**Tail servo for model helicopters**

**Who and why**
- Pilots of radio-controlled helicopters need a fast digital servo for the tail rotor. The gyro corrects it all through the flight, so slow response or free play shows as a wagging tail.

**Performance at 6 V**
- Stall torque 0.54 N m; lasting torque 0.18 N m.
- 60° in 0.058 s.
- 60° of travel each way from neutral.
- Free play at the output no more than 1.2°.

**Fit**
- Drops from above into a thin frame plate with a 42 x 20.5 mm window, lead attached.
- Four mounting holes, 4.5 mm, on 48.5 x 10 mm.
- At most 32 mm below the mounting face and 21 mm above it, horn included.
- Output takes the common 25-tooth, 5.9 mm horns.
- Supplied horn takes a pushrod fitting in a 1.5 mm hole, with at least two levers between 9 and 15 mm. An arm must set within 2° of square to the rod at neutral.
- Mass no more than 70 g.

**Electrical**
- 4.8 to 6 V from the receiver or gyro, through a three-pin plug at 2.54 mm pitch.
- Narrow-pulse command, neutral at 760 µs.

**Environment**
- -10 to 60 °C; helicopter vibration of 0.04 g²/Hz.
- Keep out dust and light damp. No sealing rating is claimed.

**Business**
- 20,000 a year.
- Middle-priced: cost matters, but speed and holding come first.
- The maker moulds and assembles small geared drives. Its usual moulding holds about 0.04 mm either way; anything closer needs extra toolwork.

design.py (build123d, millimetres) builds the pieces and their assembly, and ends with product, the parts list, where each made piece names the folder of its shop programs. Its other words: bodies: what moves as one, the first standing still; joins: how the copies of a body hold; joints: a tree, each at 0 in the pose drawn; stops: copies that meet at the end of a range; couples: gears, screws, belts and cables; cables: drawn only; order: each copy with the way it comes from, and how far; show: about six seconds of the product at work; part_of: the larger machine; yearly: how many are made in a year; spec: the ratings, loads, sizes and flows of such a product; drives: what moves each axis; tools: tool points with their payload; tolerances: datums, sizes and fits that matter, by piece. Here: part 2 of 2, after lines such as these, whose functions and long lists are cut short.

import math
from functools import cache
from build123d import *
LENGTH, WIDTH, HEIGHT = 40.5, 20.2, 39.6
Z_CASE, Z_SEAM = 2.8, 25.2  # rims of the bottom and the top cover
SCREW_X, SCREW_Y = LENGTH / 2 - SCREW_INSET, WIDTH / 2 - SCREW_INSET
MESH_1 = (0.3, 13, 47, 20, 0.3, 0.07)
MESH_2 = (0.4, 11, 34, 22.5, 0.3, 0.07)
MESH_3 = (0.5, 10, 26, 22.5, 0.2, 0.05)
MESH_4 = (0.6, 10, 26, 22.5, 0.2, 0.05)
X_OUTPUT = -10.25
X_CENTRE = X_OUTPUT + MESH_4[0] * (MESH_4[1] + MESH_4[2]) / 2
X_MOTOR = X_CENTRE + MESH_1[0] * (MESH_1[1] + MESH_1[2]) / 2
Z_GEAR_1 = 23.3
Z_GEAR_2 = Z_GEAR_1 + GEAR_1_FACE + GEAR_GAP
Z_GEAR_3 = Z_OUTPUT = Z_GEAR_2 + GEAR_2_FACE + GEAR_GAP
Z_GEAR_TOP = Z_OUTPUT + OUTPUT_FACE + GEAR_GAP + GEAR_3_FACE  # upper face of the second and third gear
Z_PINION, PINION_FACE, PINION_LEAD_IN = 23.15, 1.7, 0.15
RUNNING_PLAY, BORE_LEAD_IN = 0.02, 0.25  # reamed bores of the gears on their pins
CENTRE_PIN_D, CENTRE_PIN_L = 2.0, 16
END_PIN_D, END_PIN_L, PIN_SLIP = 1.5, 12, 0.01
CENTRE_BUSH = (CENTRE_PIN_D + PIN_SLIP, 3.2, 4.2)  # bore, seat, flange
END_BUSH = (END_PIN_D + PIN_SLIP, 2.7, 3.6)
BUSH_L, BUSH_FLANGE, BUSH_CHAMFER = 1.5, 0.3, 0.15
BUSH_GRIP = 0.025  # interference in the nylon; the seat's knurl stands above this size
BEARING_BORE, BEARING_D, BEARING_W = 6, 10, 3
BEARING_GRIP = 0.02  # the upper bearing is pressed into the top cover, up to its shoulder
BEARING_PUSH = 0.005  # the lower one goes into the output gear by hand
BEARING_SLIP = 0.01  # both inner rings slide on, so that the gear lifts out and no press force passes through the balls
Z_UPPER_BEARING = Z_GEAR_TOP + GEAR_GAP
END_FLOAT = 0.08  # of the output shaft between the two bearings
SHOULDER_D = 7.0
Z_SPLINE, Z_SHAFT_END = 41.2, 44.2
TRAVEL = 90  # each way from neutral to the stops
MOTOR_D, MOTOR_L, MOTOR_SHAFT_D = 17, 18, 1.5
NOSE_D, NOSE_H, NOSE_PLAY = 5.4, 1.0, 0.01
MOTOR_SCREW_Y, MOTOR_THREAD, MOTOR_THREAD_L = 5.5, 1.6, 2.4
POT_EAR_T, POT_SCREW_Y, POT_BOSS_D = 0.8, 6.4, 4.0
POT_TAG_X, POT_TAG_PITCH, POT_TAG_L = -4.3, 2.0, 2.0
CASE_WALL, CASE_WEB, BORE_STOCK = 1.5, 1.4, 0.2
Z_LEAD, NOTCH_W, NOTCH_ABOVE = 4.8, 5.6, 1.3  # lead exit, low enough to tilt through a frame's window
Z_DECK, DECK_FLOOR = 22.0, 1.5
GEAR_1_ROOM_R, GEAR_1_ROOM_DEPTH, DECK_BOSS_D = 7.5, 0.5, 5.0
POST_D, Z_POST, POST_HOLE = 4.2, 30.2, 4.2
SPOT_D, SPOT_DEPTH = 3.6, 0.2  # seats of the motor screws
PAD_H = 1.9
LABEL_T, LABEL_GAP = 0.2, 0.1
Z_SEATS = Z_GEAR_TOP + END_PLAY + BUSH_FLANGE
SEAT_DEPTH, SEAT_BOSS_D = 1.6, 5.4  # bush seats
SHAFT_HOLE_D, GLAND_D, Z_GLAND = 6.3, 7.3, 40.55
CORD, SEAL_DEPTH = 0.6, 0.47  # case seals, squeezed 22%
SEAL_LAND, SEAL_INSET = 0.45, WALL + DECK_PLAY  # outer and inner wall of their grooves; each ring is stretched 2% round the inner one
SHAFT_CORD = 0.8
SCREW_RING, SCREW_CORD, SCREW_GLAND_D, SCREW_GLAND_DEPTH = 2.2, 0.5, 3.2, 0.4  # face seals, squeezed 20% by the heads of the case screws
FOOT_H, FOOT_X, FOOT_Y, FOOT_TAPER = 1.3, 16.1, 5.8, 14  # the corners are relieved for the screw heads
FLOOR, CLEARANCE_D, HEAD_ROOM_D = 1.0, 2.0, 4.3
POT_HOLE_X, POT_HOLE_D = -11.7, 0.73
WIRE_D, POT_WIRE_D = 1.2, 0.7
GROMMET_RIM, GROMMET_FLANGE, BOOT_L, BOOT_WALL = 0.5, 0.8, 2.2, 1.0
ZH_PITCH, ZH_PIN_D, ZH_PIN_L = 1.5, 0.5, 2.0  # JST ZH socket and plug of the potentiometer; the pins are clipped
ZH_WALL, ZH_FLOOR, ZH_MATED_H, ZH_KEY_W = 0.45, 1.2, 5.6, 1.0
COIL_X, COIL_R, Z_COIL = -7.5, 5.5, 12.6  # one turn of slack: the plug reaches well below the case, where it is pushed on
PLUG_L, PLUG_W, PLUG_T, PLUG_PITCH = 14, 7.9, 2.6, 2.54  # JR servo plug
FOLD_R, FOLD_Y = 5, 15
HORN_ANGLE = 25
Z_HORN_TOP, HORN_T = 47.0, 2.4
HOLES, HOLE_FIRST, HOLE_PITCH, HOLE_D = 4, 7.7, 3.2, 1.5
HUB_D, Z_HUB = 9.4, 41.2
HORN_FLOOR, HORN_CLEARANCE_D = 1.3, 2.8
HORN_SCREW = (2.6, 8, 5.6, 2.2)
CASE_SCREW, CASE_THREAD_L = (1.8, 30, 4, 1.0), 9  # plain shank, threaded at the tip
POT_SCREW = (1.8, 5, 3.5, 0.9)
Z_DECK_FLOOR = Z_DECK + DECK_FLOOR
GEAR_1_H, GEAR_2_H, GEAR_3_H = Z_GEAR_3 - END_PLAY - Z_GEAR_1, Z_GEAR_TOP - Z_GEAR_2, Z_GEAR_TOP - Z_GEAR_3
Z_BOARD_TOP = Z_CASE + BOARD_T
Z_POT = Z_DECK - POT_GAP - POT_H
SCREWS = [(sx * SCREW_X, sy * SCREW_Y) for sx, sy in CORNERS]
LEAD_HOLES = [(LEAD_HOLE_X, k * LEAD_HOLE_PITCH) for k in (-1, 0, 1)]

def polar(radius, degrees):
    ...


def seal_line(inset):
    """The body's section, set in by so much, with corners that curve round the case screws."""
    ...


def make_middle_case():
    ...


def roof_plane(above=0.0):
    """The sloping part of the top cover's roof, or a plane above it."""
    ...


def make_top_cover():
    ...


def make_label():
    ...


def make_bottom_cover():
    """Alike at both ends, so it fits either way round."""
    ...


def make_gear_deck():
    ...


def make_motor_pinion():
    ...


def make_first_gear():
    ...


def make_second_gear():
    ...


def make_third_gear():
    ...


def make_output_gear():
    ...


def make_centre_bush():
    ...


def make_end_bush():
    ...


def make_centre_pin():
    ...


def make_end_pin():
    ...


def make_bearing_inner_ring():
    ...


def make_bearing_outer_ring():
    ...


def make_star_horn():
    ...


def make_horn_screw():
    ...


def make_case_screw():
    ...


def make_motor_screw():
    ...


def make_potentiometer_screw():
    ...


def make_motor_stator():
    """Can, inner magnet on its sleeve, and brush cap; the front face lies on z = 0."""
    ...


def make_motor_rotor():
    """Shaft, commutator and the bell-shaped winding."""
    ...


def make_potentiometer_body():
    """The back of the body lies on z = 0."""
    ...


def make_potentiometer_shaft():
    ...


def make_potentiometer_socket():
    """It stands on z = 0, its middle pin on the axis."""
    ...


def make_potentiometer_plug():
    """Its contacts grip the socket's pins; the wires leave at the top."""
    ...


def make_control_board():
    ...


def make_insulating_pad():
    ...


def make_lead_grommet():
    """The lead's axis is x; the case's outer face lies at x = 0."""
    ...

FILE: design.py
def make_lead_plug():
    """The wires enter at x = 0; two bevelled edges key it."""
    with BuildPart() as plug:
        Box(PLUG_L, PLUG_W, PLUG_T, align=(Align.MIN, Align.CENTER, Align.MIN))
        chamfer(plug.edges().filter_by(Axis.X).group_by(Axis.Z)[-1], 0.6)
        for k in (-1, 0, 1):
            with Locations((PLUG_L, k * PLUG_PITCH, PLUG_T / 2)):
                Box(12, 0.9, 0.9, mode=Mode.SUBTRACT)
            with Locations((PLUG_L / 2 - 1, k * PLUG_PITCH, PLUG_T)):
                Box(3, 1.4, 0.6, mode=Mode.SUBTRACT)
    return plug.part


# ================================================================ seals
def make_case_seal():
    """An O-ring as it lies round the inner wall of its groove; its middle plane is z = 0."""
    with BuildPart() as seal:
        path = seal_line(SEAL_INSET - CORD / 2).face().outer_wire()
        with BuildSketch(Plane(path @ 0, z_dir=path % 0)):
            Circle(CORD / 2)
        sweep(path=path)
    return seal.part


def o_ring(shaft, gland, cord):
    """An O-ring in the middle of the gap that squeezes it."""
    with BuildPart() as seal:
        Torus((shaft + gland) / 4, cord / 2)
    return seal.part


def make_shaft_seal():
    return o_ring(BEARING_BORE, GLAND_D, SHAFT_CORD)


def make_screw_seal():
    return o_ring(SCREW_RING, SCREW_GLAND_D, SCREW_CORD)


# ================================================================ wires
PLUG_AT = (-38, FOLD_Y + 6 * FOLD_R, 0)


def lead_wire(k):
    """One of the lead's three wires, k = -1, 0, 1: from its hole in the board through the grommet to the plug."""
    y, lie = k * WIRE_D, WIRE_D / 2
    inside, outside = -LENGTH / 2 + CASE_WALL + GROMMET_FLANGE, -LENGTH / 2 - GROMMET_FLANGE - BOOT_L
    way = [((*LEAD_HOLES[k + 1], Z_BOARD_TOP), (-1, 0, 1)), ((inside, y, Z_LEAD), (-1, 0, 0)), ((outside, y, Z_LEAD), (-1, 0, 0)),
           ((outside - FOLD_R + y, FOLD_R, Z_LEAD), (0, 1, 0)), ((outside - FOLD_R + y, FOLD_Y - FOLD_R, Z_LEAD - 0.5), (0, 1, -0.2)),
           ((outside, FOLD_Y - y, Z_LEAD / 2), (1, 0, -0.3)), ((outside + 2 * FOLD_R, FOLD_Y - y, lie), (1, 0, 0))]
    for row, x in enumerate((3, -36, -13)):
        ahead, start = (-1) ** row, FOLD_Y + 2 * row * FOLD_R
        way += [((x, start - ahead * y, lie), (ahead, 0, 0)), ((x + ahead * FOLD_R + y, start + FOLD_R, lie), (0, 1, 0)), ((x, start + 2 * FOLD_R + ahead * y, lie), (-ahead, 0, 0))]
    way += [((PLUG_AT[0] + 12, PLUG_AT[1] + y, lie), (-1, 0, 0)), ((PLUG_AT[0], PLUG_AT[1] + k * PLUG_PITCH, PLUG_T / 2), (-1, 0, 0))]
    return [["case", list(point), list(heading)] for point, heading in way]


def pot_wire(k):
    """From the plug, once round over the board, to a tag of the potentiometer."""
    r, tag_x, z_plug = COIL_R + k * (POT_WIRE_D + 0.1), X_OUTPUT + POT_TAG_X, Z_BOARD_TOP + ZH_MATED_H
    way = [((POT_HOLE_X, k * ZH_PITCH, z_plug), (0, 0, 1)), ((POT_HOLE_X - k * POT_WIRE_D, -3.2 + k * ZH_PITCH / 2, Z_COIL - 0.8 + k * 0.4), (0.3, -1, 0.2)),
           ((COIL_X, -r - 1, Z_COIL), (1, 0, 0)), ((COIL_X + r, 0, Z_COIL), (0, 1, 0)), ((COIL_X, r + 1, Z_COIL), (-1, 0, 0)),
           ((tag_x + 1 - k * 0.4, 3.6 + k * ZH_PITCH, Z_COIL + 0.3 + k * 0.4), (-0.6, -1, 0.1)), ((tag_x, k * POT_TAG_PITCH, Z_POT - POT_TAG_L), (0, 0, 1))]
    return [["case", list(point), list(heading)] for point, heading in way]


if __name__ == "__main__":
    centre_bush, inner_ring, outer_ring, case_seal = make_centre_bush(), make_bearing_inner_ring(), make_bearing_outer_ring(), make_case_seal()
    case_screw, motor_screw, pot_screw, screw_seal = make_case_screw(), make_motor_screw(), make_potentiometer_screw(), make_screw_seal()
    OVER = (180, 0, 0)
    assembly = Compound(children=[
        Location((0, 0, Z_CASE)) * make_middle_case(),  # Middle case-1
        Location((0, 0, Z_SEAM)) * make_top_cover(),  # Top cover-1
        Location((0, 0, 0)) * make_bottom_cover(),  # Bottom cover-1
        Location((0, 0, Z_DECK)) * make_gear_deck(),  # Gear deck-1
        Location((0, 0, Z_SEAM)) * Location(roof_plane(PAD_H - LABEL_T)) * make_label(),  # Label-1
        Location((X_OUTPUT, 0, Z_HUB), (0, 0, HORN_ANGLE)) * make_star_horn(),  # Star horn-1
        Location((X_OUTPUT, 0, Z_SHAFT_END + HORN_FLOOR), (0, 0, HORN_ANGLE)) * make_horn_screw(),  # Horn screw-1
        Location((X_OUTPUT, 0, Z_OUTPUT)) * make_output_gear(),  # Output gear-1
        Location((X_CENTRE, 0, Z_GEAR_3)) * make_third_gear(),  # Third gear-1
        Location((X_MOTOR, 0, Z_GEAR_2)) * make_second_gear(),  # Second gear-1
        Location((X_CENTRE, 0, Z_GEAR_1)) * make_first_gear(),  # First gear-1
        Location((X_MOTOR, 0, Z_PINION)) * make_motor_pinion(),  # Motor pinion-1
        Location((X_CENTRE, 0, Z_DECK)) * make_centre_pin(),  # Centre pin-1
        Location((X_MOTOR, 0, Z_POST - POST_HOLE)) * make_end_pin(),  # End pin-1
        Location((X_CENTRE, 0, Z_DECK + BUSH_L), OVER) * centre_bush,  # Centre bush-1
        Location((X_CENTRE, 0, Z_SEATS)) * centre_bush,  # Centre bush-2
        Location((X_MOTOR, 0, Z_SEATS)) * make_end_bush(),  # End bush-1
        *[Location((X_OUTPUT, 0, z)) * inner_ring for z in (Z_OUTPUT, Z_UPPER_BEARING)],  # Bearing inner ring
        *[Location((X_OUTPUT, 0, z)) * outer_ring for z in (Z_OUTPUT, Z_UPPER_BEARING)],  # Bearing outer ring
        Location((X_MOTOR, 0, Z_DECK)) * make_motor_stator(),  # Motor stator-1
        Location((X_MOTOR, 0, Z_DECK)) * make_motor_rotor(),  # Motor rotor-1
        Location((X_OUTPUT, 0, Z_POT)) * make_potentiometer_body(),  # Potentiometer body-1
        Location((X_OUTPUT, 0, Z_POT)) * make_potentiometer_shaft(),  # Potentiometer shaft-1
        Location((0, 0, Z_CASE)) * make_control_board(),  # Control board-1
        Location((POT_HOLE_X, 0, Z_BOARD_TOP)) * make_potentiometer_socket(),  # Potentiometer socket-1
        Location((POT_HOLE_X, 0, Z_BOARD_TOP + ZH_FLOOR)) * make_potentiometer_plug(),  # Potentiometer plug-1
        Location((0, 0, FLOOR)) * make_insulating_pad(),  # Insulating pad-1
        Location((-LENGTH / 2, 0, Z_LEAD)) * make_lead_grommet(),  # Lead grommet-1
        Location(PLUG_AT, (0, 0, 180)) * make_lead_plug(),  # Lead plug-1
        *[Location((0, 0, z)) * case_seal for z in (Z_CASE - SEAL_DEPTH / 2, Z_SEAM - SEAL_DEPTH / 2)],  # Case seal
        Location((X_OUTPUT, 0, Z_GLAND - SHAFT_CORD / 2)) * make_shaft_seal(),  # Shaft seal-1
        *[Location((x, y, FOOT_H + SCREW_GLAND_DEPTH / 2)) * screw_seal for x, y in SCREWS],  # Screw seal
        *[Location((x, y, FOOT_H), OVER) * case_screw for x, y in SCREWS],  # Case screw
        *[Location((X_MOTOR, side * MOTOR_SCREW_Y, Z_DECK_FLOOR - SPOT_DEPTH)) * motor_screw for side in (-1, 1)],  # Motor screw
        *[Location((X_OUTPUT, side * POT_SCREW_Y, Z_POT), OVER) * pot_screw for side in (-1, 1)],  # Potentiometer screw
    ])


def made(name, material, finish):
    return {name: {"folder": name.lower().replace(" ", "_"), "material": material, "finish": finish}}


def forming_screw(sizes, pitch, head, finish, threaded=None):
    thread, length = sizes[:2]
    return {"bought": f"thread-forming screw for plastics {thread} x {length}, {head}, cross recess", "material": "steel", "finish": finish,
            "threads": [{"male": True, "d": thread, "pitch": -pitch, "from": [0, 0, (threaded or length) - length], "to": [0, 0, -length]}]}


def hinge(name, x, z):
    return {"name": name, "type": "hinge", "on": "case", "moves": name, "at": [x, 0, z], "axis": [0, 0, 1]}


def mesh(follows, drive, sizes, between):
    return {"follows": follows, "drive": drive, "ratio": -sizes[2] / sizes[1], "between": between}


def seat(x, z, diameter, band):
    return {"at": [x, 0, z], "d": diameter, "size": band, "position": CENTRE_ZONE}


def level(x, y, z):
    return {"at": [x, y, z], "place": LEVEL_BAND}


def from_above(*copies, travel=20):
    return {"put": list(copies), "from": [0, 0, 1], "travel": travel}


def from_below(*copies, travel=20):
    return {"put": list(copies), "from": [0, 0, -1], "travel": travel}


CENTRE_ZONE, LEVEL_BAND, BEARING_BAND, BUSH_BAND = 0.04, 0.02, [-0.01, 0.01], [-0.07, 0]
OUTER_HOLE = polar(HOLE_FIRST + (HOLES - 1) * HOLE_PITCH, HORN_ANGLE)
BLACK = "#38373b plastic"
MOTOR = "coreless DC motor 17 x 18, wound for 22000 rpm at 6 V, stall 0.0149 N m at 5.9 A, shaft 1.5 with a straight knurl 1.53"
POTENTIOMETER = "servo potentiometer 5k linear, 220 deg, flatted shaft 3"
BEARING = "ball bearing MR106ZZ 6 x 10 x 3"

product = {
    "name": "Ace RC digital RC servo",
    "yearly": 20000,
    "pieces": {
        # Only the grooves are bare metal; the rooms inside are anodised too
        "Middle case": {"folder": "middle_case", "material": "aluminium 6063-T6", "finish": "#37423f anodised", "inside": "aluminium"},
        **made("Top cover", "PA6-GF30", BLACK),
        **made("Bottom cover", "PA6-GF30", "#232229 plastic"),
        **made("Gear deck", "PA6-GF30", BLACK),
        **made("Label", "PET", "black plastic"),
        **made("Star horn", "PA6-GF30", BLACK),
        **made("Output gear", "PA6-GF30", "black plastic"),
        **made("Third gear", "PA6-GF30", "#d8d2c0 plastic"),
        **made("Second gear", "PA6-GF30", "#d8d2c0 plastic"),
        **made("First gear", "acetal (POM)", "white plastic"),
        **made("Motor pinion", "brass C360", "brass"),
        **made("Centre bush", "brass C360", "brass"),
        **made("End bush", "brass C360", "brass"),
        **made("Control board", "FR4", "green"),
        **made("Insulating pad", "foam", "dark grey foam"),
        **made("Lead grommet", "rubber NBR", "black rubber"),
        "Centre pin": {"bought": "hardened dowel pin 2 m6 x 16, steel, ISO 8734", "material": "hardened steel", "finish": "steel"},
        "End pin": {"bought": "hardened dowel pin 1.5 m6 x 12, steel, ISO 8734", "material": "hardened steel", "finish": "steel"},
        "Bearing inner ring": {"bought": BEARING, "material": "bearing steel", "finish": "steel", "grams": 0.25},
        "Bearing outer ring": {"bought": BEARING, "material": "bearing steel", "finish": "steel", "grams": 0.5},
        "Motor stator": {"bought": MOTOR, "material": "steel, nickel plated", "finish": "nickel", "grams": 18.5,
                         "threads": [{"male": False, "d": MOTOR_THREAD, "pitch": 0.35, "from": [0, side * MOTOR_SCREW_Y, 0], "to": [0, side * MOTOR_SCREW_Y, -MOTOR_THREAD_L]} for side in (-1, 1)]},
        "Motor rotor": {"bought": MOTOR, "material": "copper winding on a steel shaft", "finish": "copper", "grams": 2.5},
        "Potentiometer body": {"bought": POTENTIOMETER, "material": "PBT", "finish": "black plastic", "grams": 1.0},
        "Potentiometer shaft": {"bought": POTENTIOMETER, "material": "brass", "finish": "brass", "grams": 0.8},
        "Potentiometer socket": {"bought": "JST ZH socket B3B-ZR, 3 pins at 1.5, 1 A", "material": "nylon", "finish": "white plastic", "grams": 0.1},
        "Potentiometer plug": {"bought": "JST ZH plug ZHR-3, keyed, 1 A, on 3 x 30 AWG", "material": "nylon", "finish": "white plastic", "grams": 0.1},
        "Lead plug": {"bought": "JR servo plug, 3 pins at 2.54, 3 A, on a lead of 3 x 22 AWG", "material": "nylon", "finish": "black plastic", "grams": 3.0},
        "Case seal": {"bought": "O-ring 34 x 0.6 silicone 50 Shore A", "material": "silicone", "finish": "black rubber"},
        "Shaft seal": {"bought": "O-ring 5.8 x 0.8 NBR 70", "material": "rubber NBR", "finish": "black rubber"},
        "Screw seal": {"bought": "O-ring 2.2 x 0.5 NBR 70", "material": "rubber NBR", "finish": "black rubber"},
        "Horn screw": forming_screw(HORN_SCREW, 0.9, "large pan head", "blackened steel"),
        "Case screw": forming_screw(CASE_SCREW, 0.6, "plain shank, low pan head", "blackened steel", CASE_THREAD_L),
        "Potentiometer screw": forming_screw(POT_SCREW, 0.6, "low pan head", "zinc steel"),
        "Motor screw": {"bought": "ISO7045 M1.6x3"},  # set with thread lock
    },
    "bodies": {
        "case": ["Middle case-1"],
        "output": ["Output gear-1", "Star horn-1", "Horn screw-1", "Potentiometer shaft-1", "Bearing outer ring-1", "Bearing inner ring-2"],
        "third gear": ["Third gear-1"],
        "second gear": ["Second gear-1"],
        "first gear": ["First gear-1"],
        "rotor": ["Motor rotor-1", "Motor pinion-1"],
    },
    "joins": [
        ["Centre bush-1", "Gear deck-1", "press"], ["Centre bush-2", "Top cover-1", "press"], ["End bush-1", "Top cover-1", "press"],
        ["Motor pinion-1", "Motor rotor-1", "press"], ["Potentiometer shaft-1", "Output gear-1", "press"],
        ["Bearing outer ring-1", "Output gear-1", "press"], ["Bearing outer ring-2", "Top cover-1", "press"], ["Star horn-1", "Output gear-1", "press"],
        ["Control board-1", "Motor stator-1", "solder"], ["Potentiometer socket-1", "Control board-1", "solder"], ["Potentiometer plug-1", "Potentiometer socket-1", "press"],
        ["Label-1", "Top cover-1", "glue"], ["Insulating pad-1", "Bottom cover-1", "glue"],  # both self-adhesive
    ],
    "joints": [
        {**hinge("output", X_OUTPUT, Z_UPPER_BEARING), "range": [-TRAVEL, TRAVEL]},
        hinge("third gear", X_CENTRE, Z_GEAR_3), hinge("second gear", X_MOTOR, Z_GEAR_TOP), hinge("first gear", X_CENTRE, Z_GEAR_1), hinge("rotor", X_MOTOR, Z_DECK),
    ],
    "stops": [{"joint": "output", "at": side * TRAVEL, "between": ["Output gear-1", "Top cover-1"]} for side in (-1, 1)],
    "couples": [
        mesh("third gear", "output", MESH_4, ["Third gear-1", "Output gear-1"]),
        mesh("second gear", "third gear", MESH_3, ["Second gear-1", "Third gear-1"]),
        mesh("first gear", "second gear", MESH_2, ["First gear-1", "Second gear-1"]),
        mesh("rotor", "first gear", MESH_1, ["Motor pinion-1", "First gear-1"]),
    ],
    # Capped at 3.55 A: 0.0090 N m x 75.5 x 0.8 = 0.54 N m at stall, a third of it lasting.
    # 22000 rpm, less 5% for the train's drag, / 75.5 = 1660 degrees a second; from rest, 60 degrees take 0.056 s.
    "drives": [{"joint": "output", "by": ["Motor stator-1", "Motor rotor-1"], "rated": 0.18, "peak": 0.54, "speed": 1660}],
    "tools": [{"on": "Star horn-1", "at": [X_OUTPUT + OUTER_HOLE[0], OUTER_HOLE[1], Z_HORN_TOP], "payload_kg": 1.06}],
    # Rails: 4.8 to 6 V, 2.9 to 2.3 A at stall, from the receiver through the lead (red plus, brown ground) to J1; 3.3 V, 10 mA, from the regulator U2.
    # Command: a pulse of 760 us at neutral, about 60 degrees each way in flight, on the lead's orange wire to the controller U1.
    # Motor: the H-bridge Q1 to Q4 (5 A), its two tags soldered into the board at M1. U1 caps it at 3.55 A, and at 1.18 A after 1 s of stall.
    # Potentiometer: 3.3 V, wiper and ground on three wires and a keyed plug to J2, read by U1. There is no brake and no stop button.
    "cables": [
        *[{"d": WIRE_D, "finish": f"{colour} plastic", "through": lead_wire(k)} for k, colour in ((-1, "orange"), (0, "red"), (1, "brown"))],
        *[{"d": POT_WIRE_D, "finish": f"{colour} plastic", "through": pot_wire(k)} for k, colour in ((-1, "black"), (0, "white"), (1, "red"))],
    ],
    "order": [
        {"put": ["Middle case-1"]},
        {"group": "motor", "steps": [{"put": ["Motor stator-1", "Motor rotor-1"]}, from_above("Motor pinion-1", travel=5)]},
        {"group": "deck", "steps": [
            {"put": ["Gear deck-1"]}, from_above("Centre bush-1"), from_below("@motor", travel=10), from_above("Motor screw-1", "Motor screw-2"),
            from_below("Potentiometer body-1", "Potentiometer shaft-1", travel=35), from_below("Potentiometer screw-1", "Potentiometer screw-2")]},
        from_above("@deck", travel=30),
        # The lead, with its plug and grommet on it, is soldered to the board first, and the three go in together
        # The potentiometer's plug hangs out of the case and is pushed on there; the motor's tags are soldered from below, in plain view.
        {"group": "board", "steps": [{"put": ["Control board-1"]}, from_above("Potentiometer socket-1", travel=5), from_above("Potentiometer plug-1", travel=5)]},
        from_above("Lead plug-1", travel=5), from_below("Lead grommet-1", travel=10), from_below("@board", travel=12),
        from_above("Centre pin-1", "End pin-1"), from_above("First gear-1"), from_above("Second gear-1"),
        {"group": "output shaft", "steps": [{"put": ["Output gear-1"]}, from_below("Bearing inner ring-1", "Bearing outer ring-1", travel=6)]},
        from_above("@output shaft"), from_above("Third gear-1"), from_above("Case seal-2", travel=25),
        {"group": "top", "steps": [
            {"put": ["Top cover-1"]}, from_below("Centre bush-2", "End bush-1"), from_below("Shaft seal-1"),
            from_below("Bearing inner ring-2", "Bearing outer ring-2"), from_above("Label-1", travel=5)]},
        from_above("@top", travel=25),
        {"group": "bottom", "steps": [{"put": ["Bottom cover-1"]}, from_above("Insulating pad-1", travel=5), from_above("Case seal-1", travel=5)]},
        from_below("@bottom", travel=6),
        from_below(*[f"Screw seal-{n}" for n in (1, 2, 3, 4)], travel=5), from_below(*[f"Case screw-{n}" for n in (1, 2, 3, 4)], travel=34),
        from_above("Star horn-1", travel=6), from_above("Horn screw-1", travel=12),
    ],
    "show": [{"move": {"output": angle}, "seconds": seconds} for angle, seconds in ((60, 1), (-60, 1.4), (20, 0.6), (-20, 0.4), (20, 0.4), (-85, 0.9), (85, 1), (0, 0.6))],
    # The moulds' cores are ground to size after first shots, as gearbox moulders do: centres hold +-0.02, bearing seats +-0.01.
    "tolerances": {
        "Gear deck": {"features": [
            seat(X_OUTPUT, Z_OUTPUT + BEARING_W / 2 - Z_DECK, BEARING_BORE - BEARING_SLIP, BEARING_BAND), seat(X_CENTRE, BUSH_L / 2, CENTRE_BUSH[1] - BUSH_GRIP, BUSH_BAND),
            seat(X_MOTOR, NOSE_H / 2, NOSE_D + NOSE_PLAY, BEARING_BAND), seat(X_MOTOR, Z_POST - Z_DECK - POST_HOLE / 2, END_PIN_D + PIN_SLIP, BEARING_BAND),
            level(SCREW_X - 1.6, SCREW_Y + 0.8, Z_SEAM - Z_DECK), level(X_OUTPUT - SHOULDER_D / 2 + 0.2, 0, Z_OUTPUT - Z_DECK),
            level(X_CENTRE + DECK_BOSS_D / 2 - 0.5, 0, BUSH_L), level(X_MOTOR + POST_D / 2 - 0.5, 0, Z_POST - Z_DECK)]},
        "Top cover": {"features": [
            seat(X_OUTPUT, Z_UPPER_BEARING + BEARING_W / 2 - Z_SEAM, BEARING_D - BEARING_GRIP, BEARING_BAND),
            *[seat(x, Z_SEATS - Z_SEAM + SEAT_DEPTH / 2, sizes[1] - BUSH_GRIP, BUSH_BAND) for x, sizes in ((X_CENTRE, CENTRE_BUSH), (X_MOTOR, END_BUSH))],
            level(X_OUTPUT + BEARING_D / 2 - 0.3, 0, Z_UPPER_BEARING + BEARING_W - Z_SEAM), *[level(x, SEAT_BOSS_D / 2 - 0.5, Z_SEATS - Z_SEAM) for x in (X_CENTRE, X_MOTOR)]]},
        "Output gear": {"features": [
            seat(0, BEARING_W / 2, BEARING_D - BEARING_PUSH, BEARING_BAND), seat(0, Z_UPPER_BEARING + BEARING_W / 2 - Z_OUTPUT, BEARING_BORE - BEARING_SLIP, BEARING_BAND),
            level(BEARING_D / 2 - 0.3, 0, BEARING_W), level(SHOULDER_D / 2 - 0.2, 0, Z_UPPER_BEARING - END_FLOAT - Z_OUTPUT)]},
        **{name: {"features": [{"at": [0, 0, z], "d": d, "size": "H7"}]} for name, z, d in (
            ("First gear", GEAR_1_H / 2, CENTRE_PIN_D + RUNNING_PLAY), ("Second gear", GEAR_2_H - 2, END_PIN_D + RUNNING_PLAY), ("Third gear", GEAR_3_H / 2, CENTRE_PIN_D + RUNNING_PLAY),
            ("Centre bush", BUSH_L / 2, CENTRE_BUSH[0]), ("End bush", BUSH_L / 2, END_BUSH[0]), ("Motor pinion", PINION_FACE / 2, MOTOR_SHAFT_D))},
        "Middle case": {"features": [level(0, WIDTH / 2 - SEAL_LAND - CORD / 2, Z_SEAM - SEAL_DEPTH - Z_CASE), level(0, WIDTH / 2 - CASE_WALL + 0.1, Z_DECK - Z_CASE)]},
        "Bottom cover": {"features": [
            level(0, WIDTH / 2 - SEAL_LAND - CORD / 2, Z_CASE - SEAL_DEPTH),
            *[level(x + (d - SCREW_CORD) / 2, y, z) for x, y in SCREWS for d, z in ((HEAD_ROOM_D, FOOT_H), (SCREW_GLAND_D, FOOT_H + SCREW_GLAND_DEPTH))]]},
    },
    "part_of": "model helicopter",
    "spec": {"grams": 60, "volts": 6, "celsius": [-10, 60], "g2_per_hz": 0.04, "loads": [{"joint": "output", "newton_metres": 0.54}]},
}
